**Kick-off: six-axis collaborative robot arm for the rental market**

Our customer rents automation by the week to small workshops and labs. They want a table-top arm that works beside people without a fence. It will be moved, knocked, leaned on and set up by strangers, then turned round in a depot with hand tools. We plan 200 a year.

**Work**
- Payload 2 kg, anywhere within reach.
- Reach from shoulder axis to tool face at least 650 mm with the arm stretched. Closer in, the tool must tilt freely.
- Every joint turns at 180°/s. The tool turns at least 300° each way.
- Repeatability ±0.1 mm.
- Two shifts a day, indoors, up to 35 °C.

**Fits to**
- The customer's pedestal: top 200 mm square, four M8 threads on a 114 mm circle, and two 6 mm pins (one a diamond pin) on the same circle, 45° and 215° from one screw. An arm taken off and put back must not need re-teaching.
- Tools to ISO 9409-1-50-4-M6, with an M8 four-pole socket giving 24 V, 1 A and RS-485.
- Our control cabinet: 48 V, 480 W for the drives, an auxiliary 48 V, CAN, safety relay and brake-release button.

**People**
- Two-channel stop, category 3, PL d. The arm holds its load with power off, yet a trapped person can force it away.
- A hand's push of 140 N on any cover does no harm.

**Ownership**
- One person carries it: 16 kg at most.
- Any joint drive changed in the depot within an hour.
- Build cost no more than $7,000.

**Who makes it**
We have lathes, mills, sheet-metal and assembly shops, and nylon printers up to about 300 mm. Local suppliers cover moulding, foundry work, forging, extrusion, grinding, plating, painting, circuit boards and cable sets. Drive components come from catalogue makers.

The designer's answer:

**What the load asks**

1. **Worst case: stretched level.** I set 302 mm from shoulder to elbow, 310 to the wrist centre and 112.5 to the tool face, 724.5 in all. The payload alone asks 2 × 9.81 × 0.7245 = 14 N·m of the shoulder. With estimated link masses, the total is about 45 N·m at the shoulder and 19 at the elbow.

**Layout**

2. **Six axes, the last three crossing in one point.** The brief asks for six, which can set both the place and the angle of a tool. The crossing keeps the joint-angle solution simple. To allow it, the forearm bows 119 mm out and carries J5 from the side. The tool face's edge sweeps 117 mm about J5, and the forearm's root stays about 137 mm away.

3. **Upper arm beside the forearm's plane.** A fork at the elbow would stop the forearm early. With the beam's rim 187 mm to the side, J3 gets ±150°. The price is twist, since everything beyond the elbow hangs about 184 mm beside the beam.

**Joints a depot can change**

4. **One coaxial module per joint.** Motor, gear, brake, encoders and board form one unit, held by eight M3 screws and a dowel. Separate motors with belts would need adjusting at every repair.

5. **Strain wave gears, 100 to 1.** A planetary gear with 3 arcminutes of play would let the tool wander 724 × 0.00087 = 0.6 mm. At 180°/s the motor turns 3,000 rpm.

6. **Two gear frames, three module types.** Shared sizes serve the cost aim, though J4 to J6 are then generous. Motor figures below assume 70% gear efficiency.

| Axis | Needs, N·m | Gear rated / peak | Motor through gear |
|---|---|---|---|
| J1 | about 11, at 4 rad/s² | 52 / 107 | 60 |
| J2 | 45 held, about 56 moving | 52 / 107 | 60 |
| J3 | 19 held, about 24 moving | 31 / 70 | 29 |
| J4 | under 6 | 31 / 70 | 29 |
| J5 | about 3 | 16 / 37 | 18 |
| J6 | about 1, load 50 mm off centre | 16 / 37 | 18 |

   J2 has only 15% in hand when holding, so the links must stay light.

7. **One crossed roller bearing per output.** It takes thrust, side load and tilt in 10 mm of length. J1 and J2 have 40 × 65 mm rings, the others 30 × 55. The supplier must confirm their ratings at the gears' peak torque.

8. **Torque by friction, dowels behind it.** Twelve M3 at 3 kN on a 44 mm circle carry 12 × 3,000 × 0.15 × 0.022 = 119 N·m into the link, above 107. Eight on 39 mm carry 70 at J3 and J4, equal to the peak, so the dowel matters there. Inside frame 20, diamond shims hold the flexspline to an estimated 130 N·m. Two hardened dowels with clearance take over if it slips.

9. **Brakes that hold, then slip.** J2's brake gives 0.75 × 100 = 75 N·m against 45. With gear friction it slips at about 105, just under the gear's peak.

**Links**

10. **A356 sand castings.** Milling these bends from billet wastes most of the metal, and pressure dies would not pay at 200 a year. Shoulder, upper arm, elbow, forearm and wrist head are cast. Shoulder and elbow are twisted by the arm's weight, so they close as 4 mm domes under their caps, each with one access hatch. The more lightly loaded wrist head stays open there.

11. **A closed box for the upper arm.** It resists the twist from decision 3. At the middle it is 24 mm deep, with about 60,000 mm⁴ about the weak axis. J1's peak gives 107,000 × 13 / 60,000 = 23 MPa.

12. **Covers.** Three caps and the forearm shell are printed in PA12, which needs no tooling. The upper arm's cover is 387 mm long, beyond our printers, so it is moulded in ABS.

**Standing on someone else's pedestal**

13. **A separate adapter plate, 168 × 25 mm.** Bolting the foot straight to the pedestal would tie the base to one hole pattern. The plate takes the pedestal's screws and pins. The foot sits on it with seven M5 and two dowels 170° apart, so it goes back one way only.

**Power, signals and stopping**

14. **Leads inside.** Three 2.2 mm leads pass the hollow joints J1 to J5 in 7.4 mm liners and twist there. J6 ends in a four-way slip ring for the tool's supply and data.

15. **One inlet.** A D-sub 17W2 has two 20 A contacts for the 11.9 A return and the drive rail, and fifteen smaller ones, ten of them used.

16. **Two stop lines.** One feeds the gate drivers. The other feeds the brakes and the drivers' enable pins. Either alone removes torque. Contact is sensed from motor current and the difference between two encoders, which saves six torque sensors.

**Making**

- Turned, then milled or drilled: plate, base, collar, tool flange and module parts. Bearing caps, output hubs, pressure rings and gear housings are 7075; the rest are 6061, and the motor shafts 42CrMo4.
- Milled: socket panel.
- Sand cast, then machined at the seats: five links. Raw surfaces need draft, fillets and clearance.
- Printed: three caps and the forearm shell. Moulded: the long cover.
- Laser cut: clamp rings.
- Etched and placed by a supplier: six drive boards and the tool board, in FR4.
- Bought: gear sets, frameless motors, brakes, bearings, seals, code rings, slip ring, connectors and fasteners.

**Assembly and service**

1. Build motor and gear apart. Join them with the wave generator entering last, then fit the output's code ring and the board.
2. Put J1's module and the inlet into the base, and bolt the base to the plate.
3. Working outward, bolt each link to the hub before it through its hatch or opening, then drop in the next module and plug it in.
4. At J4, bolt on the collar, enter the forearm and fit sixteen radial screws. Then go on as before with J5's module, the wrist head and J6's module.
5. Fit tool board, flange and covers, and set the zeros. Only J5 has a full pair of marks for this. J1 lacks the shoulder's, and the other four joints need a pair each.

For a joint change, remove the covers and the driven link, unplug, and take out eight screws. For J1, the base must also come off its plate, because the plugs are reached from below. For J3 and J5, the next joint's module comes out first, and for J5 the tool board too, because they cover the driven link's screws.

**Check**

- Payload 2 kg: met for static torque, 45 of 52 N·m at J2 with the load's centre at the tool face; 50 mm further out adds 1. The 56 N·m in motion is above the rating, though below the peak, so that duty is to be tested.
- Reach: met, 724 mm stretched against 650. Free tilt closer in: to be tested against joint limits and links that meet.
- Speed 180°/s: to be tested under load. Beside people, the speed limit named below will keep J1 and J2 under it at long reach.
- Tool turn: met, ±360° against ±300°.
- Repeatability: to be tested. Shoulder and elbow castings alone may sag 0.5 mm at full load, which the controller must correct when the load changes.
- Two shifts at 35 °C: not met by estimate. The drive transistors are my chief worry: a first estimate is far above their 150 °C limit. They need a better path for their heat or lower losses, and a heat run must then pass before release. Link capacitance needs checking then too. Gear life at J2's duty has to be worked out, and the twisting leads cycled.
- Pedestal: met, 168 mm on 200, with four screw and two pin holes on 114 mm. Return without re-teaching: in doubt. The foot comes off each time, and its dowels' 0.03 mm play allows 0.03 × 724 / 110 = 0.2 mm each way at full reach. Their holes must fit closer, and the return is then to be tested.
- Tool face: met, four M6 on 50 mm, 63 mm spigot, 31.5 mm recess, 6 mm pin hole. Tool socket: 24 V and RS-485 are there, but 1 A is the slip ring's full rating, so that is to be tested warm.
- Supply 480 W: J1 to J3 together, still accelerating as they reach full speed, need about (11 + 56 + 24) × 3.14 / 0.7 = 408 W, before the wrist joints and the heat in the windings. The wrist adds up to 45 W, leaving 27 W for that heat, which must be worked out; if it is more, the controller must stagger the joints. To be tested. Auxiliary, CAN, safety relay and brake release: met, with ten of the inlet's fifteen small contacts.
- Beside people without a fence: not met. Stretched, one joint alone moves the tool at 3.14 × 0.7245 = 2.3 m/s, and several together move it faster. No arm may go out without monitored limits on speed and on pushing force, set from measured contact forces, which will slow work at long reach. One controller on each drive board reads both encoders and the motor current, so a fault in it could hide too much speed or force. A second channel that checks them and can drop the stop lines has still to be worked out, as have the limits themselves.
- Stop, category 3, PL d: failure rates and diagnostic coverage are to be calculated, and single faults to be tested.
- Holding with power off: met by brake rating, 75 against 45 N·m at J2.
- Forcing by hand: not met close in, to be tested at full reach. Sideways at full reach it takes 105 / 0.7245 = 145 N; upward about 207 N, and more close in. There the cabinet's release button is needed, but a trapped person may not reach it, and with J2's brake open the arm can sink. Before release, a way to free the arm without its sinking must lie within that person's reach, and the force that it still takes is to be tested.
- 140 N on covers: to be tested.
- Mass: met by estimate. The pieces add up to about 13.9 kg, under 16 but over my own 12.1 kg budget.
- Joint change in an hour: to be tested.
- Cost: not costed; the parts must be priced against $7,000 before release. Shared modules, sand castings, printed covers and no torque sensors serve it.

Other weak spots: the open wrist head reaches an estimated 100 MPa at J6's peak, above the 60 MPa or so that sand-cast A356-T6 bears in fatigue. Those peaks must be counted, or the head domed too. The first shoulder, elbow and wrist castings should be sectioned at the module ledge. After a hard crash a flexspline may shift about 0.05 mm before its dowels bear; the output encoder still reads true, but its difference from the motor's, which senses contact, must be zeroed again before the arm works on.

The model still lacks five changes named above: the missing zero marks, closer holes for the foot's dowels, the drive transistors' better heat path or lower losses, the way to free the arm within a trapped person's reach, and the monitored limits on speed and pushing force, with the second channel that checks them.

design.py (build123d, millimetres) builds the pieces and their assembly, and ends with product, the parts list, where each made piece names the folder of its shop programs. Its other words: bodies: what moves as one, the first standing still; joins: how the copies of a body hold; joints: a tree, each at 0 in the pose drawn; couples: gears, screws, belts and cables; cables: drawn only; order: each copy with the way it comes from, and how far; show: about six seconds of the product at work; stands: false if it is held, hung or bolted down; mounted: what a wall, door or bench holds; yearly: how many are made in a year; spec: the ratings, loads, sizes and flows of such a product; drives: what moves each axis; tools: tool points with their payload; unit: two parts of one bought reducer or screw. Part 1 of 3:

FILE: design.py
import functools
import math
from collections import defaultdict
from dataclasses import dataclass, replace

from build123d import *
from build123d import SkipClean


# ---- Axes
J1_SEAM, J2_HEIGHT = 156, 228  # above the plate's underside
UPPER_ARM, FOREARM = 302, 310  # J2 to J3, J3 to J5
J2_SEAM, J4_SEAM, J5_SEAM = 146, 120, 53  # where the driven link begins, from the crossing of the axes
J3_SEAM, J6_SEAM = 84, 90
SEAM = 0.5  # running gap between two links
BIG, SLIM = 45, 40  # barrel radii
J2_POSE, J3_POSE, J4_POSE, J5_POSE = 27.8, -42.4, -52.6, -71
LIMITS = {"J1": 175, "J2": 120, "J3": 150, "J4": 175, "J5": 120, "J6": 360}  # each way from straight; the controller also keeps the links from meeting

# ---- Fasteners and fits. The cap screws are class 12.9, and all screws in metal are set with thread lock
THREADS = {2.5: (0.45, 2.05), 3: (0.5, 2.5), 5: (0.8, 4.2), 6: (1, 5)}  # pitch, tap drill
CLEAR = {2.5: 2.9, 3: 3.4, 5: 5.5, 8: 9}
HEADS = {2.5: (4.5, 2), 3: (5.5, 2.5), 5: (8.5, 4)}  # ISO 4762: head, key
SUNK_HEAD = 6.72  # ISO 10642 M3
COVER_HOLE = 3.1  # ISO 273 coarse, for M2.5
SLIP, FREE, BOND, TIGHT = 0.03, 0.1, 0.05, 0.01  # on diameter: pilots, the long pilots in the links, bonded seats, pressed seats
SQUEEZE = 0.5  # on diameter: rubber in a drilled hole
LEAD = 0.4  # lead-in chamfer
DOWEL, DOWEL_L = 3, 8
FINE_PITCH = 0.5  # of the threads on the motor shaft and the cable tube


# ---- Joint modules; depths run from the output face toward the motor
@dataclass(frozen=True)
class Size:
    name: str
    frame: str  # sizes of one frame share their output pieces and end plate
    flange: float
    body: float
    hub: float
    seal: float
    out_pcd: float
    out_n: int
    shoulder: float
    ring_bore: float  # crossed roller bearing
    ring_od: float
    ring_pitch: float
    spline_od: float  # strain wave set
    spline_w: float
    spline_pcd: float
    teeth_d: float
    cup: float
    boss: float
    boss_t: float
    nose: float
    boss_pcd: float
    boss_n: int  # the set is ordered with this many holes in its flexspline's boss; two of them are reamed for dowels
    boss_screw: int
    tie_screw: int  # holds the circular spline to the gear housing
    long_screw: int  # holds the motor to both
    stator: float  # frameless motor
    stack: float
    overhang: float
    stator_bore: float
    rim: float
    rotor_bore: float
    motor_nm: float
    discs: int  # brake
    brake_nm: float
    brake_screw: int
    rated: int
    peak: int

    mount_pcd = property(lambda s: (s.flange + s.body) / 2)
    cap_pcd = property(lambda s: s.ring_od + 7)
    dowel_at = property(lambda s: polar(s.mount_pcd, [DOWEL_TURN]))
    plate_pcd = property(lambda s: (s.stator + s.body) / 2)
    motor_at = property(lambda s: CUP_AT + s.cup)
    spline_at = property(lambda s: s.motor_at - s.spline_w)
    tie_thread = property(lambda s: s.long_screw + 1 - END_T - s.motor_l - s.spline_w)
    cap_bore = property(lambda s: s.ring_od - 2 * RING_LAND)
    cam_t = property(lambda s: s.spline_w - 2)
    motor_l = property(lambda s: STACK_AT + s.stack + 6)
    brake_at = property(lambda s: s.motor_at + s.motor_l + END_T)
    brake_more = property(lambda s: SECOND_DISC * (s.discs - 1))
    brake_grip = property(lambda s: s.brake_screw - 5)
    rear_at = property(lambda s: s.brake_at + s.brake_more)  # encoders and board are measured from here
    board_at = property(lambda s: s.rear_at + STANDOFF)
    o_ring = property(lambda s: s.spline_pcd - 10)
    winding_room = property(lambda s: s.stator - 2 * s.rim + 1.2)
    brake_seat = property(lambda s: s.motor_l + END_T + s.brake_more + BRAKE_HUB_L + 0.5)  # where the shaft's rear flats end, behind the spline


LARGE = Size("20", "20", flange=84, body=72, hub=50, seal=58, out_pcd=44, out_n=12, shoulder=48, ring_bore=40, ring_od=65, ring_pitch=52,
             spline_od=70, spline_w=7.5, spline_pcd=62, teeth_d=50.8, cup=28.8, boss=32, boss_t=4, nose=16, boss_pcd=26, boss_n=12, boss_screw=16, tie_screw=14, long_screw=55,
             stator=57, stack=20, overhang=4, stator_bore=41, rim=1.8, rotor_bore=31, motor_nm=0.85, discs=2, brake_nm=0.75, brake_screw=20, rated=52, peak=107)
MEDIUM = Size("17", "17", flange=74, body=62, hub=45, seal=52, out_pcd=39, out_n=8, shoulder=37, ring_bore=30, ring_od=55, ring_pitch=41.5,
              spline_od=60, spline_w=6.5, spline_pcd=54, teeth_d=43.2, cup=27.9, boss=27.2, boss_t=3.5, nose=13, boss_pcd=21, boss_n=10, boss_screw=16, tie_screw=12, long_screw=50,
              stator=49, stack=14.5, overhang=4, stator_bore=34, rim=1.6, rotor_bore=25, motor_nm=0.42, discs=1, brake_nm=0.5, brake_screw=14, rated=31, peak=70)
SHORT = replace(MEDIUM, name="17 short", spline_w=5, cup=12.5, boss_t=2, boss_screw=14, tie_screw=10, long_screw=40, stack=8.5, motor_nm=0.25, brake_nm=0.25, rated=16, peak=37)
RATIO, SPEED = 100, 180
PILOT, CAP_AT, CAP_STEP, HUB_T, NOSE_AT = 2, 2.5, 5.5, 8.7, 26  # the hub stands PILOT deep in the link that it drives
RING_AT, RING_W, RING_LAND, PARTING, MOUNT_AT, CUP_AT = 9, 10, 4, 7.5, 20, 21  # the whole outer ring lies in the gear housing's bore; the cap's spigot enters it too, and bears on a land of the ring
SEAL_W, SEAL_LEAD, SEAL_LEAD_L, CLAMP_T, RING_PLAY, LIP = 4, 0.6, 1.5, 1, 0.3, 2.2
RING_SPIGOT, OUTER_SHIM = 3, 0.2  # the pressure ring enters the inner ring; the room for a shim behind the outer ring
NIP = 0.02  # two ground shims are chosen for each bearing, so that pressure ring and cap are sprung this far on its rings when they seat on hub and housing
SHIM = 0.1  # diamond friction shims on both sides of the pressure ring carry the flexspline's torque: at 3 kN a screw, less what the inner ring takes, 130 N m in frame 20 and 80 in frame 17
BOSS_PIN_DEEP = 7.6  # two hardened dowels, as long as the screws, join hub, pressure ring and flexspline, and bear a further 100, 80 and in the short set 60 N m; the clamp ring shuts them in
RING_PIN_HOLE, CUP_PIN_HOLE = 3.05, 3.1  # the dowels are tight in the hub only, and bear if the shims slip; the hub's nose alone centres the flexspline
MOUNT_N, CAP_N, TIE_N, END_N, LONG_N = 8, 8, 12, 4, 4  # LONG_N of the circular spline's TIE_N holes take the long screws
CAP_POCKET, CAP_THREAD, SCALLOP = 6, 7, 8  # the cap's own screws are sunk in it; the mounting screws pass it, and bear on the gear housing
DOWEL_TURN = 90 / MOUNT_N  # the module's dowel lies between a cap screw and a mounting screw
TIE_POCKET, TIE_POCKET_L, LONG_HOLE, M3_THREAD, MOUNT_THREAD, BOSS_THREAD = 5.8, 3.2, 3.2, 6.5, 8.5, 7.5
OUT_THREAD = 4.8  # blind, so that no grease passes the output seal
TUBE, TUBE_BODY, TUBE_BORE, LINER, LINER_BORE = 10, 10.8, 8, 7.9, 7.4  # the tube's two ends, and its body between the shoulders
SHAFT_BORE, SHAFT_END, FLATS, JOURNAL = 11.5, 15, 13.8, 17
TAIL, TAIL_L, TAIL_PILOT, FINE_THREAD = 13.5, 5, 2.5, 3  # the encoder hub screws onto the shaft's tail, and a ring nut onto the tube's end
CLIP_GROOVE, CLIP_W, CLIP_EDGE, CAM_GAP = 14.3, 1.1, 1.4, 0.5  # DIN 471 15 x 1
BALL_OD, BALL_W, BALL_BOSS = 26, 5, 31  # 6803
INPUT_SEAL, INPUT_SEAL_W, SEAL_STOP, SEAL_STOP_W = 23, 3, 21.5, 0.5  # a land keeps the seal off the bearing's inner ring
WEB, STACK_AT, ROTOR_OVER, AIR_GAP, SLOTS, POLES = 5, 10.5, 1.5, 0.6, 18, 20
O_CORD, O_GROOVE, O_DEEP = 1, 1.5, 0.75  # behind the circular spline; the gear housing's two faces take liquid gasket, which isn't drawn
END_T, END_SPIGOT, END_BOSS = 4.5, 1, 3
WAVE_H, WAVE_PRESS = 1.4, 0.3  # the wave washer's room, and how far it is drawn into the bearing
NOTCH_W, NOTCH_AT = 8, 24  # way of the motor leads through the end plate
BRAKE_OD, BRAKE_PCD, BRAKE_L, BRAKE_HUB_L, SECOND_DISC = 46, 40, 12, 4, 7  # a second disc adds length
TUBE_BALL_OD, TUBE_BALL_W, TUBE_BALL_FLOAT = 15, 4, 0.3  # 6700 2RS, which also seals the hollow shaft; its outer ring slides in the encoder hub
CODE_OD, CODE_BORE, OUTPUT_CODE_OD, CODE_AT, CODE_FACE = 44, 30, 29, 14, 16.5  # from the rear datum
CODE_PAIRS, MOTOR_POLE, OUTPUT_POLE = 32, 2, 1.28  # pole pairs of each ring's master track, and the pole widths that iC-MU200 and iC-MU read
MOTOR_TRACKS, OUTPUT_TRACKS = 4, 3.6  # from the master track inward to the nonius track
SPANNER_PCD, SPANNER_HOLE, NUT_OD, NUT_T = 24, 2, 13, 2
STANDOFF, STANDOFF_STUD, STANDOFF_THREAD = 18, 4, 5
BOARD_D, BOARD_HOLE, BOARD_T, BOARD_PCD, BOARD_SCREW = 60, 14, 1.6, 53, 2.7
BUS_IN_AT, BUS_OUT_AT, UNDER_AT, COIL_TURN, PHASE_PIN = 15, 21.5, 26.3, -141, 1.6  # the board's headers
COMB_AT, COMB_L, COMB_H, COMB_WAYS, COMB_PITCH = 6.5, 3, 4, 4, 3  # the comb that grips the leads, behind their plugs
CAPSULE_D, CAPSULE_L, CAPSULE_CORE, PEG, PEG_AT, PEG_TURN = 7.9, 12, 4, 2, 8, 45  # J6's slip ring, and the notch in the board that holds its core still
THIRDS = (90, 210, 330)  # brake screws and standoffs

# ---- What a link offers to a module
WALL, CAST_R, SKIN = 4, 3, 2.2  # castings and their fillets, covers
SEAT_PLAY, LEDGE = 0.6, 12
FLOOR, OUT_GRIP, SPOT, WAY, WAY_SPOT = 9.5, 6, 6.5, 12, 16  # plate on the output hub, its screws' grip and spot face, cable way and its spot face
LUG, POCKET, SCREW_IN, COVER_THREAD = 8, 5, 3.5, 6  # cover screws

# ---- Plate and base
PLATE_D, PLATE_T, BASE_TURN = 168, 25, -2.5
STAND_PCD, STAND_BORE, STAND_DEEP = 114, 14, 9  # four M8 into the pedestal
STAND_PIN, STAND_PIN_L, STAND_PINS = 6, 8, (45, 215)  # two holes under the plate for the pedestal's pins, one of them a diamond pin
PLATE_POCKET, PLATE_POCKET_L = 90, 20  # under the foot, for the slack of the socket's leads
SPARE_PCD, SPARE_TURN, SPARE_THREAD = 131, 34, 8
FOOT_D, FOOT_H, CONE_H, FOOT_ROOM = 125, 32, 48, 96
FOOT_PCD, FOOT_N, FOOT_BORE, FOOT_GRIP, FOOT_THREAD = 110, 8, 9.5, 26, 10.5
FOOT_PIN, FOOT_PIN_L, FOOT_PINS, FOOT_SLOT = 5, 16, (135, -35), 1  # two dowels that fit one way only: in a hole, and in a radial slot
WINDOW_TURN, WINDOW_W, WINDOW_H, WINDOW_R = -157.5, 62, 24, 10  # it takes the place of one foot screw
PANEL_AT, PANEL_W, PANEL_T, PANEL_PLAY = 45, 72, 8, 0.2
PANEL_GRIP, PANEL_BORE = 19.5, 6  # two screws draw the panel up against the window's roof
SHROUD = 9  # the panel's black rim fills the window
HOOD_ROOM = (57, 17)  # in that rim, for the plug's hood
LEAD_TURN, LEAD_HOLE = 45, 6  # the stop leads' way out
# The inlet is a D-sub 17W2 in shell size B, IEC 60807; sizes are width, height and length
SUB_FLANGE, SUB_SHELL, SUB_REAR, SUB_HOLES = (53, 12.5, 0.8), (40, 9.4, 6), (41.3, 10.7, 4.5), 47.04
SUB_SLANT, SUB_CORNER, SUB_WALL, SUB_PLAY = 10, 3, 0.5, 0.4
SUB_POWER_AT, SUB_POWER_PIN, SUB_POWER_CUP, SUB_CUP_BORE, SUB_CUP_L = 15.6, 3.6, 4, 2.8, 8
SUB_ROWS, SUB_PITCH, SUB_ROW_GAP, SUB_PIN, SUB_CUP = (8, 7), 2.77, 2.84, 1, 1.5
POST_FLATS, POST_L, POST_STUD, POST_THREAD = 4.8, 5, 8, 2.8  # two jack posts hold it, and take the plug's 4-40 screws
MARK_TURN, MARK_D, MARK_OUT, MARK_L = -46, 1, 0.1, 3  # J1's zero mark; J5 has one on each side of its seam


# ---- Pipe bends: legs along -y and +z. The blue cap covers what lies beyond edge and step, and beyond tongue and tip
@dataclass(frozen=True)
class Bend:
    radius: float
    bend: float
    leg_y: float
    leg_z: float
    edge: float
    step: float
    tongue: float
    tip: float
    held: Size  # the module inside it
    seat: Plane  # that module's output face
    driver: Size  # the module that turns it
    foot: Plane  # that module's output face
    grip: float = 7  # of the cap's screws
    corners: tuple = (8, 16, 4)  # radii of the cap's outline
    hatch: tuple = ()  # y, z and radius of the opening in the dome under the cap, over the foot's screws and the module's plugs


COLLAR_H, COLLAR_SINK = 13, 3
SHOULDER = Bend(BIG, 66, J2_SEAM - SEAM, J2_HEIGHT - J1_SEAM - SEAM, 75, 4, 9, 52,
                LARGE, Plane((0, -J2_SEAM - PILOT, 0), (0, 0, 1), (0, -1, 0)), LARGE, Plane((0, 0, J2_HEIGHT - J1_SEAM - SEAM - PILOT), (1, 0, 0), (0, 0, -1)),
                grip=15, corners=(20, 30, 4), hatch=(44, -53, 74))
ELBOW = Bend(SLIM, 42, J3_SEAM, J4_SEAM - 2 * SEAM, 51, 10, 4, 54,
             MEDIUM, Plane((0, 0, J4_SEAM - COLLAR_SINK), (0, -1, 0), (0, 0, 1)), MEDIUM, Plane((0, PILOT - J3_SEAM, 0), (1, 0, 0), (0, 1, 0)), grip=9, hatch=(38, -14, 45))
WRIST = Bend(SLIM, 42, J5_SEAM, J6_SEAM - SEAM, 43.5, 2, 4, 54,
             SHORT, Plane((0, 0, J6_SEAM + PILOT), (0, -1, 0), (0, 0, 1)), SHORT, Plane((0, PILOT - J5_SEAM, 0), (1, 0, 0), (0, 1, 0)))
CAP_PLAY, CAP_SCREWS = 0.3, (-45, 0, 45)
# Shoulder and elbow are twisted by the arm's weight, so their pipes go on under the caps as domes, and are open only at the hatch and, in the shoulder, at slots under the cap's lugs
DOME, DOME_PLAY, DOME_DRAFT, DOME_FILLET = 3, 0.8, 1, 2  # the dome lies this far under the skin; the cap stands clear of the raw casting
GROOVE, GROOVE_RIB, PEG_SINK, DEEP_SPOT = 9, 16, 1.5, 8.5  # the cap's lugs lie in grooves backed by ribs, and its pegs in spot faces; the foot's spot faces are reached through the hatch
RIB_CLEAR = 5  # where a module fills the leg, the ribs begin this far behind its end plate
TONGUE_SCREW_IN, TONGUE_SPOT, TONGUE_SPOT_L = 12, 10, 0.5  # a countersunk screw holds the cap's tongue on the dome
WRIST_MARK = WRIST.foot.location * Rot(0, 0, 90) * Pos(SLIM + MARK_OUT, 0, -PILOT) * Rot(180, 0, 0)
TOOL_BOARD_D, TOOL_BOARD_EDGE, TOOL_POSTS = 62, 5, (25, 155)  # the tool board stands on the wrist head's floor, beside J5's leads
TOOL_HEADERS, TOOL_HEADERS_AT = (-4, 4, 11.5), 10.5

# ---- Upper arm: along z from J2, its cover toward -y
ARM_RIM, ARM_WAIST, ARM_CROWN = 187, 2800, 2  # the waist is a radius, the crown an angle
ARM_BACK = [(0, 154), (20, 165), (50, 171.5), (100, 172.5), (150, 171.5), (225, 164.5), (262, 154.5), (284, 138), (UPPER_ARM, 121)]  # z, depth of the back
BOX_IN, BOX_H, BOX_OPENING = 9, 9.5, 56  # the beam is a closed box that rises over the rim into the cover, with an opening over J2's screws
ARM_RAIL, ARM_FLOOR, ARM_ROOF = 13, 5, 4.5  # the walls of the tunnel in it
ARM_STEP = 0.1  # the bosses stand this far proud of the beam
ARM_SCREWS = (0, 65, 232, UPPER_ARM)
COVER_H, COVER_EDGE, COVER_GRIP, COVER_DRAFT = 13, 12, 3, 1
ARM_FOOT = Plane((0, -J2_SEAM - PILOT, 0), (0, 0, 1), (0, -1, 0))
ARM_SEAT = Plane((0, PILOT - J3_SEAM, UPPER_ARM), (0, 0, -1), (0, 1, 0))

# ---- Forearm: J4 along z from the elbow, J5 along x
ROOT_AT, ROOT_TOP, ROOT_EDGE = J4_SEAM + COLLAR_H, 163, 8
ROOT_CROWN, WEB_DRAFT = 1.4, 1.2  # the root's top is domed, to leave the sand
SPIGOT, SPIGOT_L, ROOT_ROOM, ROOT_ROOF = 70, 9.5, 56, 157
KEY_PCD, KEY_TURN = 63, 11.25  # a dowel between two radial screws lets the forearm onto the collar one way only
RADIAL_N, RADIAL_AT, RADIAL_TURN, RADIAL_SINK = 16, J4_SEAM + 7, 0, 0.4
BARREL_BACK, BARREL_EDGE, BARREL_BLEND = 142, 7, 11
BUMPER, BUMPER_POST, BUMPER_PLAY = 4, 6, 1.5  # the shell's end face is thick but over J5's headers; pushed in, its three posts land on the screws in the board's standoffs
# x, z, slope, half thickness, half width, fullness
SWEEP = [(8, 149, 0, 12, 37, 3), (-6, 149.5, 1, 13, 38.6, 4), (-22, 151, 6, 15.5, 38, 3.6), (-42, 154.5, 15, 18, 35, 3.2), (-68, 164.5, 32, 17.5, 32, 3),
         (-95, 186, 50, 16.5, 30, 2.8), (-113, 218, 70, 16.5, 28, 2.8), (-119, 250, 86, 16.5, 27, 2.8), (-119, 276, 90, 16, 26, 2.8), (-119, 302, 90, 15, 25, 2.8)]
SPLIT = [(-1, 130), (-22, 140), (-50, 155), (-88, 183), (-113, 217), (-121, 260), (-114.5, 303), (-99, 340), (-89, 357)]  # seam of the shell
SPLIT_DRAFT, SHELL_PLAY, PEG_PLAY = (0.045, 0.028), 0.8, 0.3  # the shell stands on pegs in milled seats, clear of the raw casting
SHELL_SCREWS = [(0, 346.5, -93, 11), (36.5, FOREARM, -108.5, 15), (22, 281, -116, 11), (22, 237, -115.5, 5)]  # half y, z, seat's x, grip
ROOT_SCREWS, ROOT_LUG, ROOT_GRIP, ROOT_WAY = [(-63, 153), (-44, 145)], 22, 5, 12  # x, z
FOREARM_SEAT = Plane((PILOT - J5_SEAM, 0, FOREARM), (0, 0, -1), (1, 0, 0))
FOREARM_MARK = FOREARM_SEAT.location * Rot(0, 0, -90) * Pos(SLIM + MARK_OUT, 0, -CAP_AT)

# ---- Tool flange, ISO 9409-1-50-4-M6
FLANGE_T, TOOL_SPIGOT, TOOL_SPIGOT_L, TOOL_RECESS, TOOL_RECESS_L = 16, 63, 6.5, 31.5, 6.2
TOOL_PCD, TOOL_THREAD, TOOL_PIN = 50, 8, 6
TOOL_FACE = FLANGE_T + TOOL_SPIGOT_L - PILOT  # above the output face
FLANGE_SPOT, HOLLOW, HOLLOW_L = 5.8, 28, 10  # the hollow behind the closed recess holds the tool lead's plug and slack
PORT_THREAD, PORT_PITCH, PORT_DEEP, PORT_DRILLED, PORT_SPOT, PORT_WAY = 10, 0.75, 13, 15, 14, 7  # the M8 tool socket stands in the rim, on the pin hole's side
PORT = Pos(0, SLIM - 1, FLANGE_T / 2 - PILOT) * Rot(-90, 0, 0)  # its spot face

UP = (Align.CENTER, Align.CENTER, Align.MIN)
DOWN = (Align.CENTER, Align.CENTER, Align.MAX)
FLIP = Rot(180, 0, 0)


# ---- Features that several pieces share
def polar(diameter, angles):
    return [(diameter / 2 * math.cos(math.radians(a)), diameter / 2 * math.sin(math.radians(a))) for a in angles]


def circle_of(diameter, count, start=None):
    """A bolt circle. It straddles the x axis, which is left for the dowel."""
    return polar(diameter, [(180 / count if start is None else start) + 360 / count * k for k in range(count)])


def chamfered(corners):
    """A section from corners (diameter, z) or (diameter, z, chamfer), as points (radius, z)."""
    points, out = [(c[0] / 2, c[1]) for c in corners], []
    for k, corner in enumerate(corners):
        here = points[k]
        if len(corner) < 3:
            out.append(here)
            continue
        for other in (points[k - 1], points[(k + 1) % len(points)]):
            share = corner[2] / math.dist(here, other)
            out.append((here[0] + (other[0] - here[0]) * share, here[1] + (other[1] - here[1]) * share))
    return out


def turned(corners):
    with BuildPart() as part:
        with BuildSketch(Plane.XZ):
            with BuildLine():
                Polyline(*chamfered(corners), close=True)
            make_face()
        revolve(axis=Axis.Z)
    return part.part


def drilled_depth(d, thread):
    return thread + 3 * THREADS[d][0]


@functools.cache
def tapped(d, thread):
    """A blind tapped hole, from z = 0 down."""
    core, deep = THREADS[d][1], drilled_depth(d, thread)
    return turned([(0, 0), (d, 0), (d, -thread), (core, -thread), (core, -deep), (0, -deep)])


@functools.cache
def reamed(d, depth):
    """A blind dowel hole, from z = 0 down."""
    return turned([(0, 0), (d, 0), (d, -depth), (d - 0.2, -depth), (d - 0.2, -depth - 0.6), (0, -depth - 0.6)])


@functools.cache
def module_seat(s, mouth):
    """The room for a module's flange in a barrel that ends mouth above the output face: recess, pilot bore, threads and dowel hole."""
    recess, through = s.flange + SEAT_PLAY, MOUNT_AT + LEDGE + 1
    with BuildPart() as seat:
        add(turned([(0, mouth), (recess + 2 * LEAD, mouth), (recess, mouth - LEAD), (recess, -MOUNT_AT), (s.body, -MOUNT_AT, LEAD), (s.body, -through), (0, -through)]))
        with Locations((0, 0, -MOUNT_AT)):
            with Locations(*circle_of(s.mount_pcd, MOUNT_N)):
                add(tapped(3, MOUNT_THREAD))
            with Locations(*s.dowel_at):
                add(reamed(DOWEL, DOWEL_L / 2))
    return seat.part


@functools.cache
def hub_seat(s, spot=SPOT, over=4):
    """What a link needs to sit on an output hub: pilot recess, screw holes with spot faces, dowel hole."""
    with BuildPart() as seat:
        add(turned([(0, -PILOT), (s.hub + 2 * LEAD, -PILOT), (s.hub, LEAD - PILOT), (s.hub, 0), (0, 0)]))
        with Locations(*circle_of(s.out_pcd, s.out_n)):
            Cylinder(CLEAR[3] / 2, OUT_GRIP, align=UP)
            with Locations((0, 0, OUT_GRIP)):
                Cylinder(spot / 2, over, align=UP)
        with Locations(Pos(s.out_pcd / 2, 0) * FLIP):
            add(reamed(DOWEL, DOWEL_L / 2 + 0.3))
    return seat.part


@functools.cache
def cast_foot(s, spot=SPOT):
    """The same in a cast floor, with the cable way and a spot face for its bush."""
    with BuildPart() as foot:
        add(hub_seat(s, spot, FLOOR - PILOT - OUT_GRIP))
        add(turned([(0, 0), (WAY, 0), (WAY, OUT_GRIP), (WAY_SPOT, OUT_GRIP), (WAY_SPOT, FLOOR), (0, FLOOR)]))
    return foot.part


@functools.cache
def screw_slot(grip, length=70, draft=0):
    """A cover screw's hole along z from the joint face, and the pocket over its head, open toward +x."""
    with BuildPart() as slot:
        Cylinder(COVER_HOLE / 2, grip, align=UP)
        with BuildSketch(Plane.XY.offset(grip)):
            with Locations((POCKET / 2, 0)):
                SlotCenterToCenter(POCKET, POCKET)
        extrude(amount=length, taper=-draft)
    return slot.part


@functools.cache
def sunk_hole():
    """For a countersunk M3 in a round wall, from z = 0 down."""
    mouth = SUNK_HEAD + 2 * RADIAL_SINK
    return turned([(0, 1), (mouth + 2, 1), (CLEAR[3], (CLEAR[3] - mouth) / 2), (CLEAR[3], -6), (0, -6)])


def cored(radius, length):
    """A round room with a filleted floor on z = 0."""
    with BuildPart() as room:
        Cylinder(radius, length, align=UP)
        fillet(room.edges().sort_by(Axis.Z)[0], CAST_R)
    return room.part


@functools.cache
def lug(length):
    """The stock round a cover screw, run out into the wall at +x."""
    with BuildPart() as part:
        with BuildSketch():
            with Locations((POCKET / 2, 0)):
                SlotCenterToCenter(POCKET, LUG)
        extrude(amount=length / 2, both=True)
    return part.part


# ---- Plate and base
def foot_screws():
    return circle_of(FOOT_PCD, FOOT_N, WINDOW_TURN)[1:]


def plate_section():
    return [(0, PLATE_T), (PLATE_D, PLATE_T, 0.8), (PLATE_D, 0, 0.8), (0, 0)]


def make_adapter_plate():
    with BuildPart() as plate:
        add(turned(plate_section()))
        with Locations((0, 0, PLATE_T)):
            with Locations(*circle_of(STAND_PCD, 4, 0)):
                CounterBoreHole(CLEAR[8] / 2, STAND_BORE / 2, STAND_DEEP)
            with Locations(*foot_screws()):
                add(tapped(5, FOOT_THREAD), mode=Mode.SUBTRACT)
            with Locations(*circle_of(SPARE_PCD, 8, SPARE_TURN)):
                add(tapped(3, SPARE_THREAD), mode=Mode.SUBTRACT)
            with Locations(*polar(FOOT_PCD, FOOT_PINS)):
                add(reamed(FOOT_PIN, FOOT_PIN_L / 2), mode=Mode.SUBTRACT)
            Cylinder(PLATE_POCKET / 2, PLATE_POCKET_L, align=DOWN, mode=Mode.SUBTRACT)
        with Locations(*[Pos(x, y) * FLIP for x, y in polar(STAND_PCD, STAND_PINS)]):
            add(reamed(STAND_PIN, STAND_PIN_L), mode=Mode.SUBTRACT)
    return plate.part


BASE_H = J1_SEAM - PLATE_T
BASE_SEAT = Plane((0, 0, BASE_H + CAP_AT), (1, 0, 0), (0, 0, 1)).rotated((0, 0, WINDOW_TURN + 180))
PANEL_SEAT = Rot(0, 0, WINDOW_TURN) * Pos(PANEL_AT, 0, WINDOW_H)  # in the window's roof
PANEL_SCREWS = [(0, side * (PANEL_W - PANEL_T) / 2) for side in (1, -1)]
SUB_POSTS = [(side * SUB_HOLES / 2, 0) for side in (1, -1)]
PANEL_FRONT = Plane(((PANEL_T - PANEL_PLAY) / 2, 0, -WINDOW_H / 2), (0, 1, 0), (1, 0, 0))
FOOT_PIN_DEEP = FOOT_PIN_L / 2 + 0.5


def base_section():
    ledge, recess, inside = BASE_H + CAP_AT - MOUNT_AT, LARGE.flange + SEAT_PLAY, 2 * (BIG - WALL)
    return [(recess, BASE_H, LEAD), (2 * BIG, BASE_H, 0.3), (2 * BIG, CONE_H), (FOOT_D, FOOT_H), (FOOT_D, 0, 1), (FOOT_ROOM, 0, LEAD), (FOOT_ROOM, FOOT_H - 2), (inside, FOOT_H + 5),
            (inside, ledge - LEDGE - 3), (LARGE.body, ledge - LEDGE), (LARGE.body, ledge, LEAD), (recess, ledge)]


def make_base():
    with BuildPart() as base:
        add(turned(base_section()))
        with Locations(BASE_SEAT.location):
            add(module_seat(LARGE, -CAP_AT), mode=Mode.SUBTRACT)
        with Locations(*foot_screws()):
            Cylinder(CLEAR[5] / 2, FOOT_GRIP, align=UP, mode=Mode.SUBTRACT)
            with Locations((0, 0, FOOT_GRIP)):
                Cylinder(FOOT_BORE / 2, CONE_H, align=UP, mode=Mode.SUBTRACT)
        with BuildSketch(Plane.YZ.rotated((0, 0, WINDOW_TURN))):
            RectangleRounded(WINDOW_W, 2 * WINDOW_H, WINDOW_R)
        extrude(amount=FOOT_D / 2, mode=Mode.SUBTRACT)
        with BuildSketch(PANEL_SEAT):  # the grooves that hold the socket panel
            SlotOverall(PANEL_W, PANEL_T, rotation=90)
        extrude(amount=-WINDOW_H, mode=Mode.SUBTRACT)
        with Locations(PANEL_SEAT * FLIP), Locations(*PANEL_SCREWS):
            add(tapped(3, M3_THREAD), mode=Mode.SUBTRACT)
        hole, slot = (Rot(0, 0, a) * Pos(FOOT_PCD / 2, 0) for a in FOOT_PINS)
        with Locations(hole * FLIP):
            add(reamed(FOOT_PIN + SLIP, FOOT_PIN_DEEP), mode=Mode.SUBTRACT)
        with BuildSketch(slot):
            SlotCenterToCenter(FOOT_SLOT, FOOT_PIN + SLIP)
        extrude(amount=FOOT_PIN_DEEP, mode=Mode.SUBTRACT)
        with Locations(Rot(0, 0, LEAD_TURN) * Pos(FOOT_ROOM / 2 - 1, 0, WINDOW_H / 2) * Rot(0, 90, 0)):  # way of the stop lead
            Cylinder(LEAD_HOLE / 2, FOOT_D, align=UP, mode=Mode.SUBTRACT)
        with Locations(Rot(0, 0, MARK_TURN) * Pos(BIG + MARK_OUT, 0, BASE_H)):
            Cylinder(MARK_D / 2, MARK_L, align=DOWN, mode=Mode.SUBTRACT)
    return base.part


def make_socket_panel():
    """Its top edge lies on z = 0; it hangs clear of the plate."""
    height = WINDOW_H - PANEL_PLAY
    with BuildPart() as panel:
        with BuildSketch():
            SlotOverall(PANEL_W - PANEL_PLAY, PANEL_T - PANEL_PLAY, rotation=90)
        extrude(amount=-height)
        with BuildSketch(PANEL_FRONT) as rim:
            Rectangle(WINDOW_W - 2 * PANEL_PLAY, WINDOW_H - 2 * PANEL_PLAY)
            fillet(rim.vertices().group_by(Axis.Y)[-1], WINDOW_R - PANEL_PLAY)
            RectangleRounded(*HOOD_ROOM, SUB_CORNER + 1, mode=Mode.SUBTRACT)
        extrude(amount=SHROUD)
        with BuildSketch(PANEL_FRONT):
            RectangleRounded(SUB_REAR[0] + SUB_PLAY, SUB_REAR[1] + SUB_PLAY, SUB_CORNER)
            with Locations(*SUB_POSTS):
                Circle(3 / 2)
        extrude(amount=-PANEL_T, mode=Mode.SUBTRACT)
        with Locations(Pos(0, 0, -height) * FLIP), Locations(*PANEL_SCREWS):
            CounterBoreHole(CLEAR[3] / 2, PANEL_BORE / 2, height - PANEL_GRIP)
    return panel.part


# ---- Shoulder, elbow and wrist head, and their caps
def pipe(b, radius, throat=0, turn=0):
    """With a throat, the section is drawn out that far toward the inside of the bend."""
    axis = Axis((0, -b.bend, b.bend), (-1, 0, 0))
    with BuildSketch(Plane.XY.offset(b.bend)) as section:
        if throat:
            with Locations((0, -throat / 2)):
                SlotCenterToCenter(throat, 2 * radius, rotation=-90)
        else:
            with Locations(Rot(0, 0, turn)):
                Circle(radius)
    with BuildPart() as part:
        revolve(section.sketch.faces(), axis, 90)
        extrude(section.sketch, amount=b.leg_z - b.bend)
        extrude(section.sketch.rotate(axis, 90), amount=b.leg_y - b.bend, dir=(0, -1, 0))
    return part.part


def cap_zone(b, play=0.0, far=60):
    """A milled seam is square, and its two ends are the cap's seats. A cast one has draft, and play all round."""
    ends, draft = (play, DOME_DRAFT) if b.hatch else (0, 0)
    edge, step, tongue, tip = b.edge - ends, b.step - play, b.tongue - play, b.tip - ends
    corners = ((-edge, step), (-tongue, step), (-tongue, tip))
    with BuildPart() as zone:
        with BuildSketch(Plane.YZ) as side:
            Polygon((-edge, -far), (far, -far), (far, tip), *corners[::-1], align=None)
            for corner, radius, way in zip(corners, b.corners, (-1, 1, -1)):
                fillet(side.vertices().sort_by_distance(corner)[0], radius + way * ends)
        extrude(amount=far, both=True, taper=-draft)
    return zone.part


def cap_screws(b):
    """Each lengthwise screw's place on the seam: z toward its head, x outward."""
    r, lean = b.radius - SCREW_IN, math.tan(math.radians(DOME_DRAFT)) * bool(b.hatch)
    rim = [(math.sin(math.radians(a)), 0, -math.cos(math.radians(a))) for a in CAP_SCREWS]
    places = [Plane((r * x, -b.edge - abs(r * x) * lean, r * z), (x, y, z), (0, 1, 0)).location for x, y, z in rim]
    return places if b.hatch else places + [Plane((0, r, b.tip), (0, 1, 0), (0, 0, -1)).location]


def cap_seats(b):
    return [at * Pos(0, 0, -PEG_SINK * bool(b.hatch)) for at in cap_screws(b)]


def tongue_screw(b):
    """Its place on the cap's skin: z outward."""
    lean = math.degrees(math.asin((b.bend - b.tip + TONGUE_SCREW_IN) / (b.bend + b.radius)))
    return Pos(0, -b.bend, b.bend) * Rot(-90 - lean, 0, 0) * Pos(0, 0, b.bend + b.radius)


def cap_room(b):
    with BuildPart() as room:
        add(pipe(b, b.radius - SKIN))
        if b.hatch and math.hypot(b.radius - DOME, b.step) > b.radius - SKIN:  # where the cap reaches past the pipe's middle, it is eased to slide over the dome
            with Locations((0, -b.edge, SKIN)):
                Box(2 * (b.radius - SKIN - CAP_PLAY), b.edge - b.bend / 2, b.step, align=(Align.CENTER, Align.MIN, Align.MIN))
        with Locations(*cap_screws(b)):
            add(lug(4 * b.radius), mode=Mode.SUBTRACT)
    return room.part


def rib_start(b):
    """From the seam along the cap's screws. Beside a module there is no room for the ribs, and the grooves are cored through."""
    return b.edge + b.seat.origin.Y + b.held.brake_at + RIB_CLEAR if b.seat.z_dir.Y else b.edge - b.leg_y


def housing_room(b):
    """The cored inside of a bend, between the module's ledge and the floor on the driving hub."""
    with BuildPart() as room:
        add(pipe(b, b.radius - DOME - WALL, DOME) if b.hatch else pipe(b, b.radius - WALL))
        with Locations(b.seat.offset(-MOUNT_AT - LEDGE).location, b.foot.offset(FLOOR - PILOT).location * FLIP):
            Cylinder(b.radius + 2, 2 * MOUNT_AT, align=UP, mode=Mode.SUBTRACT)
        fillet([e for axis in (Axis.Y, Axis.Z) for e in room.faces().filter_by(axis).edges()], CAST_R)
        with Locations(*cap_screws(b)):
            if not b.hatch:
                add(lug(4 * b.radius), mode=Mode.SUBTRACT)
            else:
                with Locations((0, 0, rib_start(b))):
                    Cylinder(GROOVE_RIB / 2, 3 * b.radius, align=UP, mode=Mode.SUBTRACT)
    return room.part


def dome_openings(b):
    """The hatch, and the slots under the cap's lugs."""
    y, z, radius = b.hatch
    with BuildPart() as openings:
        with BuildSketch(Plane.YZ):
            with Locations((y, z)):
                Circle(radius)
        extrude(amount=b.radius, both=True)
        if rib_start(b) > 0:
            with BuildSketch(*[at * Pos(0, 0, 2 * CAP_PLAY) * Rot(0, -90, 0) for at in cap_screws(b)]):
                RectangleRounded(rib_start(b) + CAST_R, LUG, CAST_R, align=(Align.MIN, Align.CENTER))
            extrude(amount=GROOVE, both=True)
    return openings.part


def domed_pipe(b):
    """The outside of the casting: a pipe that steps down where the cap lies."""
    with BuildPart() as recess:
        add(cap_zone(b))
        add(pipe(b, b.radius - DOME, turn=-90), mode=Mode.SUBTRACT)
        fillet(recess.edges(Select.NEW), DOME_FILLET)
    with BuildPart() as body:
        add(pipe(b, b.radius))
        add(recess.part, mode=Mode.SUBTRACT)
    return body.part


def seat_mouth(b):
    return (b.leg_y if b.seat.z_dir.Y else b.leg_z) - b.seat.origin.length


def bend_housing(b):
    with SkipClean(), BuildPart() as housing:
        add(domed_pipe(b) if b.hatch else pipe(b, b.radius))
        add(housing_room(b), mode=Mode.SUBTRACT)
        add(dome_openings(b) if b.hatch else cap_zone(b), mode=Mode.SUBTRACT)
        if b.hatch:
            with Locations(*cap_screws(b)), Locations((0, 0, CAP_PLAY)):
                Cylinder(GROOVE / 2, b.edge, align=UP, mode=Mode.SUBTRACT)
            with Locations(*cap_seats(b)):
                Cylinder(POCKET / 2, LUG, align=UP, mode=Mode.SUBTRACT)
            with Locations(tongue_screw(b)):
                CounterBoreHole(3 / 2, TONGUE_SPOT / 2, DOME + TONGUE_SPOT_L, DOME + WALL + 1)
        with Locations(b.seat.location):
            add(module_seat(b.held, seat_mouth(b)), mode=Mode.SUBTRACT)
        with Locations(b.foot.location):
            add(cast_foot(b.driver, DEEP_SPOT if b.hatch else SPOT), mode=Mode.SUBTRACT)
        with Locations(*cap_seats(b)):
            add(tapped(2.5, COVER_THREAD), mode=Mode.SUBTRACT)
    return housing.part


def bend_cap(b):
    with SkipClean(), BuildPart() as cap:
        add(pipe(b, b.radius))
        add(cap_zone(b, DOME_PLAY if b.hatch else CAP_PLAY), mode=Mode.INTERSECT)
        add(cap_room(b), mode=Mode.SUBTRACT)
        if b.hatch:
            with Locations(*cap_seats(b)):
                Cylinder((POCKET - PEG_PLAY) / 2, b.grip - 0.5, align=UP)
            with Locations(tongue_screw(b)):
                with Locations((0, 0, -DOME - TONGUE_SPOT_L)):
                    Cylinder(LUG / 2, SKIN, align=UP)
                add(sunk_hole(), mode=Mode.SUBTRACT)
        with Locations(*cap_seats(b)):
            add(screw_slot(b.grip), mode=Mode.SUBTRACT)
    return cap.part


def make_shoulder():
    return bend_housing(SHOULDER)


def make_elbow():
    return bend_housing(ELBOW)


def tool_posts():
    return [WRIST.foot.location * Pos(x, y, OUT_GRIP) for x, y in polar(BOARD_PCD, TOOL_POSTS)]


def make_wrist_head():
    with BuildPart() as head:
        add(bend_housing(WRIST))
        with Locations(*tool_posts()):
            Cylinder(SPOT / 2, FLOOR - PILOT - OUT_GRIP, align=UP, mode=Mode.SUBTRACT)
            add(tapped(2.5, STANDOFF_THREAD), mode=Mode.SUBTRACT)
        with Locations(WRIST_MARK):
            Cylinder(MARK_D / 2, MARK_L, align=DOWN, mode=Mode.SUBTRACT)
    return head.part


def make_shoulder_cap():
    return bend_cap(SHOULDER)


def make_elbow_cap():
    return bend_cap(ELBOW)


def make_wrist_cap():
    return bend_cap(WRIST)


# ---- Upper arm and its cover
WAIST_Z = ((ARM_WAIST + BIG) ** 2 - (ARM_WAIST + SLIM) ** 2 + UPPER_ARM**2) / (2 * UPPER_ARM)  # centre of the arc that touches both ends
WAIST_X = math.sqrt((ARM_WAIST + BIG) ** 2 - WAIST_Z**2)


def arm_half_width(z):
    return WAIST_X - math.sqrt(ARM_WAIST**2 - (z - WAIST_Z) ** 2)


def waist_ends(inset):
    return Vector(WAIST_X, WAIST_Z).normalized() * (BIG - inset), Vector(0, UPPER_ARM) + Vector(WAIST_X, WAIST_Z - UPPER_ARM).normalized() * (SLIM - inset)


def arm_outline(inset=0.0):
    """In the xz plane's coordinates: two round ends and waisted sides."""
    low, high = waist_ends(inset)
    with BuildSketch() as outline:
        with BuildLine():
            for side in (1, -1):
                ThreePointArc((side * low.X, low.Y), (side * (WAIST_X - ARM_WAIST - inset), WAIST_Z), (side * high.X, high.Y))
            ThreePointArc((low.X, low.Y), (0, inset - BIG), (-low.X, low.Y))
            ThreePointArc((high.X, high.Y), (0, UPPER_ARM + SLIM - inset), (-high.X, high.Y))
        make_face()
    return outline.sketch


def arm_screws():
    """Each cover screw's place on the rim: z toward its head, x outward."""
    spots = [((side * (arm_half_width(z) - SCREW_IN), z), (side, 0, 0)) for z in ARM_SCREWS for side in (1, -1)]
    spots += [((0, SCREW_IN - BIG), (0, 0, -1)), ((0, UPPER_ARM + SLIM - SCREW_IN), (0, 0, 1))]
    return [Plane((x, -ARM_RIM, z), out, (0, -1, 0)).location for (x, z), out in spots]


def arm_beam(inset=0.0, floor=0.0, rim=ARM_RIM):
    """The beam between the bosses: its back sweeps out toward both, and falls away from a middle ridge for draft."""
    back = [(-depth - floor, z) for z, depth in ARM_BACK]
    with BuildPart() as behind:
        with BuildSketch(Plane.YZ) as side:
            with BuildLine():
                Spline(*back)
                Polyline(back[-1], (back[-1][0], UPPER_ARM + 2 * SLIM), (0, UPPER_ARM + 2 * SLIM), (0, -2 * BIG), (back[0][0], -2 * BIG), back[0])
            make_face()
        for way in (1, -1):
            extrude(side.sketch, amount=BIG + 10, dir=(way, -math.tan(math.radians(ARM_CROWN)), 0))
    with BuildPart() as beam:
        extrude(Plane.XZ.offset(rim) * arm_outline(inset), amount=ARM_BACK[-1][1] - rim - 1)
        add(behind.part, mode=Mode.SUBTRACT)
    return beam.part


def arm_body(rim=ARM_RIM):
    with BuildPart() as body:
        add(arm_beam(ARM_STEP, rim=rim))
        for z, radius, face in ((0, BIG, J2_SEAM), (UPPER_ARM, SLIM, J3_SEAM + SEAM)):
            with BuildSketch(Plane.XZ.offset(face)):
                with Locations(Pos(0, z) * Rot(0, 0, 90 if z else -90)):
                    Circle(radius)
            extrude(amount=rim - face)
    return body.part


def arm_box(inset=BOX_IN, height=BOX_H):
    """The part of the box that stands over the rim."""
    with BuildPart() as box:
        extrude(Plane.XZ.offset(ARM_RIM) * arm_outline(inset), amount=height)
    return box.part


def arm_tunnel():
    """The inside of the box, with rounded corners. The harness runs through it."""
    roof = ARM_RIM + BOX_H - ARM_ROOF
    with BuildPart() as tunnel:
        extrude(Plane.XZ.offset(roof) * arm_outline(ARM_RAIL), amount=roof - J3_SEAM, dir=(0, 1, 0))
        add(arm_beam(floor=ARM_FLOOR, rim=roof), mode=Mode.INTERSECT)
        fillet([e for e in tunnel.faces().filter_by(GeomType.EXTRUSION).edges() if abs(e.center().X) > 0.01], CAST_R - 0.8)
        fillet(tunnel.faces().sort_by(Axis.Y)[0].edges(), CAST_R - 0.8)
    return tunnel.part


def arm_room(top=ARM_RIM + BOX_H):
    """The cored inside: both bosses less their screw lugs, the tunnel between them, and the opening over J2."""
    floor, ledge, shelf = J2_SEAM + FLOOR, J3_SEAM - PILOT + MOUNT_AT + LEDGE, ARM_RIM - ARM_ROOF
    with BuildPart() as room:
        with Locations(Plane((0, -floor, 0), (0, 0, -1), (0, -1, 0))):
            Cylinder(BIG - WALL, shelf - floor, align=UP)
            fillet(room.edges().filter_by(GeomType.CIRCLE), CAST_R)
            Cylinder(BOX_OPENING / 2, top - floor, align=UP)
        with Locations(Plane((0, -ledge, UPPER_ARM), (0, 0, 1), (0, -1, 0))):
            add(cored(SLIM - WALL, top - ledge))
        with Locations(*[at for at in arm_screws() if not 0 < at.position.Z < UPPER_ARM]):
            Cylinder(LUG / 2, 2 * ARM_RIM, mode=Mode.SUBTRACT)
        add(arm_tunnel())
    return room.part


def make_upper_arm():
    with BuildPart() as arm:
        add(arm_body())
        add(arm_box())
        add(arm_room(), mode=Mode.SUBTRACT)
        with Locations(ARM_SEAT.location):
            add(module_seat(MEDIUM, -CAP_AT), mode=Mode.SUBTRACT)
        with Locations(ARM_FOOT.location):
            add(cast_foot(LARGE), mode=Mode.SUBTRACT)
        with Locations(*arm_screws()):
            add(tapped(2.5, COVER_THREAD), mode=Mode.SUBTRACT)
    return arm.part


def cover_body(wall):
    with BuildPart() as body:
        extrude(Plane.XZ.offset(ARM_RIM) * arm_outline(wall), amount=COVER_H - wall)
        fillet(body.edges().group_by(Axis.Y)[0], COVER_EDGE - wall)
    return body.part


def cover_room():
    with BuildPart() as room:
        add(cover_body(SKIN))
        for at in arm_screws():
            with BuildSketch(at):
                with Locations((POCKET / 2, 0)):
                    SlotCenterToCenter(POCKET, LUG)
            extrude(amount=COVER_H, taper=-COVER_DRAFT, mode=Mode.SUBTRACT)
    return room.part

def make_arm_cover():
    with BuildPart() as cover:
        add(cover_body(0))
        add(cover_room(), mode=Mode.SUBTRACT)
        with Locations(*arm_screws()):
            add(screw_slot(COVER_GRIP, COVER_H, COVER_DRAFT), mode=Mode.SUBTRACT)
    return cover.part


# ---- Collar, forearm and its shell
def collar_section():
    top, floor = COLLAR_SINK + COLLAR_H, OUT_GRIP
    return [(SPIGOT, top, LEAD), (2 * SLIM, top, 0.3), (2 * SLIM, COLLAR_SINK, 0.3), (SPIGOT, COLLAR_SINK), (SPIGOT, -PILOT, LEAD), (MEDIUM.hub, -PILOT, LEAD), (MEDIUM.hub, 0),
            (WAY, 0), (WAY, floor, LEAD), (SPIGOT, floor)]


def radial_screws(z):
    """Each place on the collar's outside: z outward."""
    return [Rot(0, 0, RADIAL_TURN + 360 / RADIAL_N * k) * Pos(SLIM, 0, z) * Rot(0, 90, 0) for k in range(RADIAL_N)]


def make_collar():
    with BuildPart() as collar:
        add(turned(collar_section()))
        add(hub_seat(MEDIUM), mode=Mode.SUBTRACT)
        with Locations(Rot(0, 0, KEY_TURN) * Pos(KEY_PCD / 2, 0, OUT_GRIP)):
            add(reamed(DOWEL, DOWEL_L / 2), mode=Mode.SUBTRACT)
        with Locations(*radial_screws(RADIAL_AT - J4_SEAM + COLLAR_SINK)):
            add(sunk_hole(), mode=Mode.SUBTRACT)
    return collar.part


def swept(wall=0.0):
    """The bowed arm, lofted through rounded sections."""
    turns = [math.radians(quarter + a) for quarter in (90, 180, 270, 0) for a in (0, 15, 45, 75)]
    sections = []
    for x, z, slope, thick, wide, full in SWEEP:
        plane = Plane((x, 0, z), (0, 1, 0), (-math.cos(math.radians(slope)), 0, math.sin(math.radians(slope))))
        bulge = lambda v: math.copysign(abs(round(v, 9)) ** (2 / full), v)
        points = [plane.from_local_coords(((wide - wall) * bulge(math.cos(a)), (thick - wall) * bulge(math.sin(a)))) for a in turns]
        sections.append(Wire([Edge.make_spline(points, periodic=True, parameters=list(range(len(turns) + 1)))]))
    return Solid.make_loft(sections)


def barrel(wall, front):
    with BuildPart() as part:
        with Locations(Pos(wall - BARREL_BACK, 0, FOREARM) * Rot(90, 0, 0) * Rot(0, 90, 0) * Rot(0, 0, 90)):
            Cylinder(SLIM - wall, BARREL_BACK - wall - front, align=UP)
        fillet(part.edges().sort_by(Axis.X)[0], BARREL_EDGE - wall)
    return part.part


@functools.cache
def forearm_skin():
    with BuildPart() as skin:
        add(barrel(0, J5_SEAM + SEAM))
        add(swept())
        fillet([e for e in skin.edges().filter_by(GeomType.BSPLINE) if e.bounding_box().min.Z > FOREARM - SLIM - 5 and e.bounding_box().size.Z > 0.1], BARREL_BLEND)
        add(root())
    return skin.part


def root():
    with BuildPart() as part:
        with BuildSketch(Plane.XZ) as half:
            with BuildLine():
                TangentArc((0, ROOT_TOP + ROOT_CROWN / 2), (SLIM, ROOT_TOP - ROOT_CROWN), tangent=(1, 0))
                Polyline((SLIM, ROOT_TOP - ROOT_CROWN), (SLIM, ROOT_AT), (0, ROOT_AT), (0, ROOT_TOP + ROOT_CROWN / 2))
            make_face()
            fillet(half.vertices().sort_by_distance((SLIM, ROOT_TOP))[0], ROOT_EDGE)
        revolve(axis=Axis.Z)
    return part.part


def shell_zone(play=0.0):
    """All that lies outside the seam. The seam leans away from the middle plane, for draft."""
    seam = [(x - play, z - play / 2) for x, z in SPLIT]
    far, low = -BARREL_BACK - 30, J4_SEAM
    with BuildPart() as zone:
        with BuildSketch(Plane.XZ) as side:
            with BuildLine():
                Spline(*seam)
                Polyline(seam[-1], (far, seam[-1][1]), (far, low), (seam[0][0], low), seam[0])
            make_face()
        for way in (1, -1):
            extrude(side.sketch, amount=SLIM + 10, dir=(SPLIT_DRAFT[0], way, SPLIT_DRAFT[1]))
        Cylinder(SLIM + play, ROOT_TOP, align=UP, mode=Mode.SUBTRACT)
    return zone.part


def shell_screws():
    """Each lengthwise screw's seat on the forearm, z toward its head and x outward, with its grip."""
    spots = [(side * y, z, x, grip) for y, z, x, grip in SHELL_SCREWS for side in ((1, -1) if y else (1,))]
    return [(Plane((x, y, z), (0, y, max(z - FOREARM, 0)), (-1, 0, 0)).location, grip) for y, z, x, grip in spots]


def root_screws():
    return [Plane((x, side * ROOT_LUG, z), (1, 0, 0), (0, side, 0)).location for x, z in ROOT_SCREWS for side in (1, -1)]


def root_lugs(play=0.0):
    """The web under the arm that the shell's side screws go into."""
    with BuildPart() as lugs:
        with BuildSketch(Plane.XZ):
            (outer, high), (inner, low), wall = *ROOT_SCREWS, -ROOT_ROOM / 2 - 4
            Polygon((outer, high), (inner, low), (wall, low), (wall, high), (outer, high + 12), align=None)
            offset(amount=LUG / 2 + 0.3 + play)
        extrude(amount=ROOT_LUG, both=True, taper=WEB_DRAFT)
    return lugs.part


def forearm_room():
    """The cored insides of the root and of the barrel."""
    with BuildPart() as room:
        with Locations((0, 0, ROOT_AT - SPIGOT_L)):
            Cylinder(ROOT_ROOM / 2, ROOT_ROOF - ROOT_AT + SPIGOT_L, align=UP)
        fillet(room.edges().sort_by(Axis.Z)[-1], ROOT_EDGE)
        with BuildSketch(Plane.XZ):
            Polygon((0, 138), (0, 152), (-46, 152), (-70, 165), (-70, 138), align=None)
        extrude(amount=ROOT_WAY / 2, both=True)
        with Locations(FOREARM_SEAT.offset(-MOUNT_AT - LEDGE).location * FLIP):
            add(cored(SLIM - WALL, BARREL_BACK))
        with Locations(*[at for at, _ in shell_screws()]):
            Cylinder(LUG / 2, 2 * BARREL_BACK, mode=Mode.SUBTRACT)
    return room.part


def forearm_body():
    """The outside of the casting: all that the shell doesn't cover, with the web."""
    with BuildPart() as body:
        add(forearm_skin())
        add(shell_zone(), mode=Mode.SUBTRACT)
        add(root_lugs())
    return body.part


def make_forearm():
    with BuildPart() as forearm:
        add(forearm_body())
        add(turned([(0, ROOT_AT), (SPIGOT - FREE, ROOT_AT), (SPIGOT - FREE, ROOT_AT - SPIGOT_L, LEAD), (0, ROOT_AT - SPIGOT_L)]))
        add(forearm_room(), mode=Mode.SUBTRACT)
        with Locations(FOREARM_SEAT.location):
            add(module_seat(SHORT, -CAP_AT), mode=Mode.SUBTRACT)
        with Locations(Rot(0, 0, KEY_TURN) * Pos(KEY_PCD / 2, 0, ROOT_AT - SPIGOT_L) * FLIP):
            add(reamed(DOWEL + FREE, DOWEL_L / 2), mode=Mode.SUBTRACT)
        with Locations(FOREARM_MARK):
            Cylinder(MARK_D / 2, MARK_L, align=DOWN, mode=Mode.SUBTRACT)
        with Locations(*radial_screws(RADIAL_AT)):
            Cylinder(3 / 2, SLIM - ROOT_ROOM / 2 + 1, align=DOWN, mode=Mode.SUBTRACT)
        with Locations(*[at for at, _ in shell_screws()]):
            Cylinder(POCKET / 2, LUG, align=UP, mode=Mode.SUBTRACT)
        with Locations(*[at for at, _ in shell_screws()], *root_screws()):
            add(tapped(2.5, COVER_THREAD), mode=Mode.SUBTRACT)
    return forearm.part


def bumper():
    """The inside of the shell's end face, in the coordinates of J5's board."""
    back, head = BARREL_BACK + FOREARM_SEAT.origin.X - SHORT.board_at, BOARD_T + 2.5 + PEG_PLAY
    first, last = -BUS.depth - BUMPER_PLAY, COMB.position.X + COMB_L / 2 + BUMPER_PLAY
    with BuildPart() as pad:
        with BuildSketch(Plane.XY.offset(back)):
            Circle(SLIM)
            with Locations(*[Pos(0, 0, -end.position.Z) * end * Pos((first + last) / 2, 0) for end in (BUS_IN, BUS_OUT)]):
                RectangleRounded(last - first, SIGNAL.width - 2 * IN_COMB[2] + 2 * BUMPER_PLAY, 2, mode=Mode.SUBTRACT)
            with Locations((BUS_IN_AT - BUS.depth, BUS_OUT_AT - last)):
                Circle(BUMPER, mode=Mode.SUBTRACT)
        extrude(amount=-BUMPER)
        with Locations((0, 0, head)), Locations(*board_holes()):
            Cylinder(BUMPER_POST / 2, back - head, align=UP)
    return pad.part


def make_forearm_shell():
    with BuildPart() as room:
        add(barrel(SKIN, J5_SEAM))
        with Locations(FOREARM_SEAT.offset(-SHORT.board_at).location * FLIP):
            add(bumper(), mode=Mode.SUBTRACT)
        add(swept(SKIN))
        with Locations(*[at for at, _ in shell_screws()]):
            Cylinder(LUG / 2, 2 * BARREL_BACK, mode=Mode.SUBTRACT)
        with Locations(*root_screws()):
            Cylinder(LUG / 2, SLIM, align=UP, mode=Mode.SUBTRACT)
    with BuildPart() as shell:
        add(forearm_skin())
        add(shell_zone(SHELL_PLAY), mode=Mode.INTERSECT)
        add(room.part, mode=Mode.SUBTRACT)
        add(root_lugs(SHELL_PLAY), mode=Mode.SUBTRACT)
        for at, grip in shell_screws():
            with Locations(at):
                Cylinder((POCKET - PEG_PLAY) / 2, grip - 0.5, align=UP)  # stands in the forearm's spot face
                add(screw_slot(grip) if at.position.Z >= FOREARM else screw_pocket(grip), mode=Mode.SUBTRACT)
        with Locations(*root_screws()):
            add(screw_pocket(ROOT_GRIP), mode=Mode.SUBTRACT)
    return shell.part


@functools.cache
def screw_pocket(grip):
    return turned([(0, 0), (COVER_HOLE, 0), (COVER_HOLE, grip), (POCKET, grip), (POCKET, SLIM), (0, SLIM)])


# ---- Tool flange
def flange_section():
    rim = FLANGE_T - PILOT
    return [(0, TOOL_FACE), (TOOL_SPIGOT - SLIP, TOOL_FACE, 1), (TOOL_SPIGOT - SLIP, rim), (2 * SLIM, rim, 0.8), (2 * SLIM, -PILOT, 0.3), (0, -PILOT)]


def make_tool_flange():
    core = PORT_THREAD - PORT_PITCH
    with BuildPart() as flange:
        add(turned(flange_section()))
        add(hub_seat(SHORT, FLANGE_SPOT, TOOL_FACE), mode=Mode.SUBTRACT)
        Cylinder(HOLLOW / 2, HOLLOW_L, align=UP, mode=Mode.SUBTRACT)
        with Locations((0, 0, TOOL_FACE)):
            add(turned([(0, 0), (TOOL_RECESS + 2 * LEAD, 0), (TOOL_RECESS, -LEAD), (TOOL_RECESS, -TOOL_RECESS_L), (0, -TOOL_RECESS_L)]), mode=Mode.SUBTRACT)
            with Locations(*circle_of(TOOL_PCD, 4)):
                add(tapped(6, TOOL_THREAD), mode=Mode.SUBTRACT)
            with Locations((0, TOOL_PCD / 2)):
                add(reamed(TOOL_PIN, TOOL_RECESS_L), mode=Mode.SUBTRACT)
        with Locations(PORT):
            Cylinder(PORT_SPOT / 2, PORT_SPOT, align=UP, mode=Mode.SUBTRACT)
            for d, depth in ((PORT_THREAD, PORT_DEEP), (core, PORT_DRILLED), (PORT_WAY, SLIM - HOLLOW / 2 + 1)):
                Cylinder(d / 2, depth, align=DOWN, mode=Mode.SUBTRACT)
    return flange.part


# ---- Joint module, made pieces. Output side: z = 0 is the output face
HUB_BACK = RING_AT + RING_W - RING_SPIGOT


def bearing_cap_section(s):
    """The seal goes in from outside, and stops on the spigot that clamps the bearing."""
    outside, spigot = s.mount_pcd + 2, s.ring_od - SLIP
    return [(s.seal, -CAP_AT, LEAD), (outside, -CAP_AT, 0.3), (outside, -PARTING, 0.3), (spigot, -PARTING), (spigot, -RING_AT, 0.3),
            (s.cap_bore, -RING_AT, 0.3), (s.cap_bore, -CAP_AT - SEAL_W), (s.seal, -CAP_AT - SEAL_W)]


def cap_holes(s):
    return circle_of(s.cap_pcd, CAP_N, 0)


def make_bearing_cap(s):
    with BuildPart() as cap:
        add(turned(bearing_cap_section(s)))
        with Locations((0, 0, -CAP_AT)):
            with Locations(*cap_holes(s)):
                CounterBoreHole(CLEAR[3] / 2, CAP_POCKET / 2, CAP_STEP - CAP_AT)
            with Locations(*circle_of(s.mount_pcd, MOUNT_N)):
                Hole(SCALLOP / 2)
    return cap.part


def boss_pins(s):
    return circle_of(s.boss_pcd, s.boss_n)[::s.boss_n // 2]


def boss_screws(s):
    return [at for at in circle_of(s.boss_pcd, s.boss_n) if at not in boss_pins(s)]


def output_hub_section(s):
    """A cone leads it through the seal's lip."""
    back, track = -HUB_BACK, s.hub - SLIP
    return [(TUBE + BOND, 0, LEAD), (track, 0, LEAD), (track, SEAL_LEAD_L - HUB_T), (track - 2 * SEAL_LEAD, -HUB_T), (s.ring_bore - SLIP, -HUB_T), (s.ring_bore - SLIP, back, LEAD),
            (s.nose - SLIP, back), (s.nose - SLIP, -NOSE_AT, 0.3), (TUBE + BOND, -NOSE_AT)]
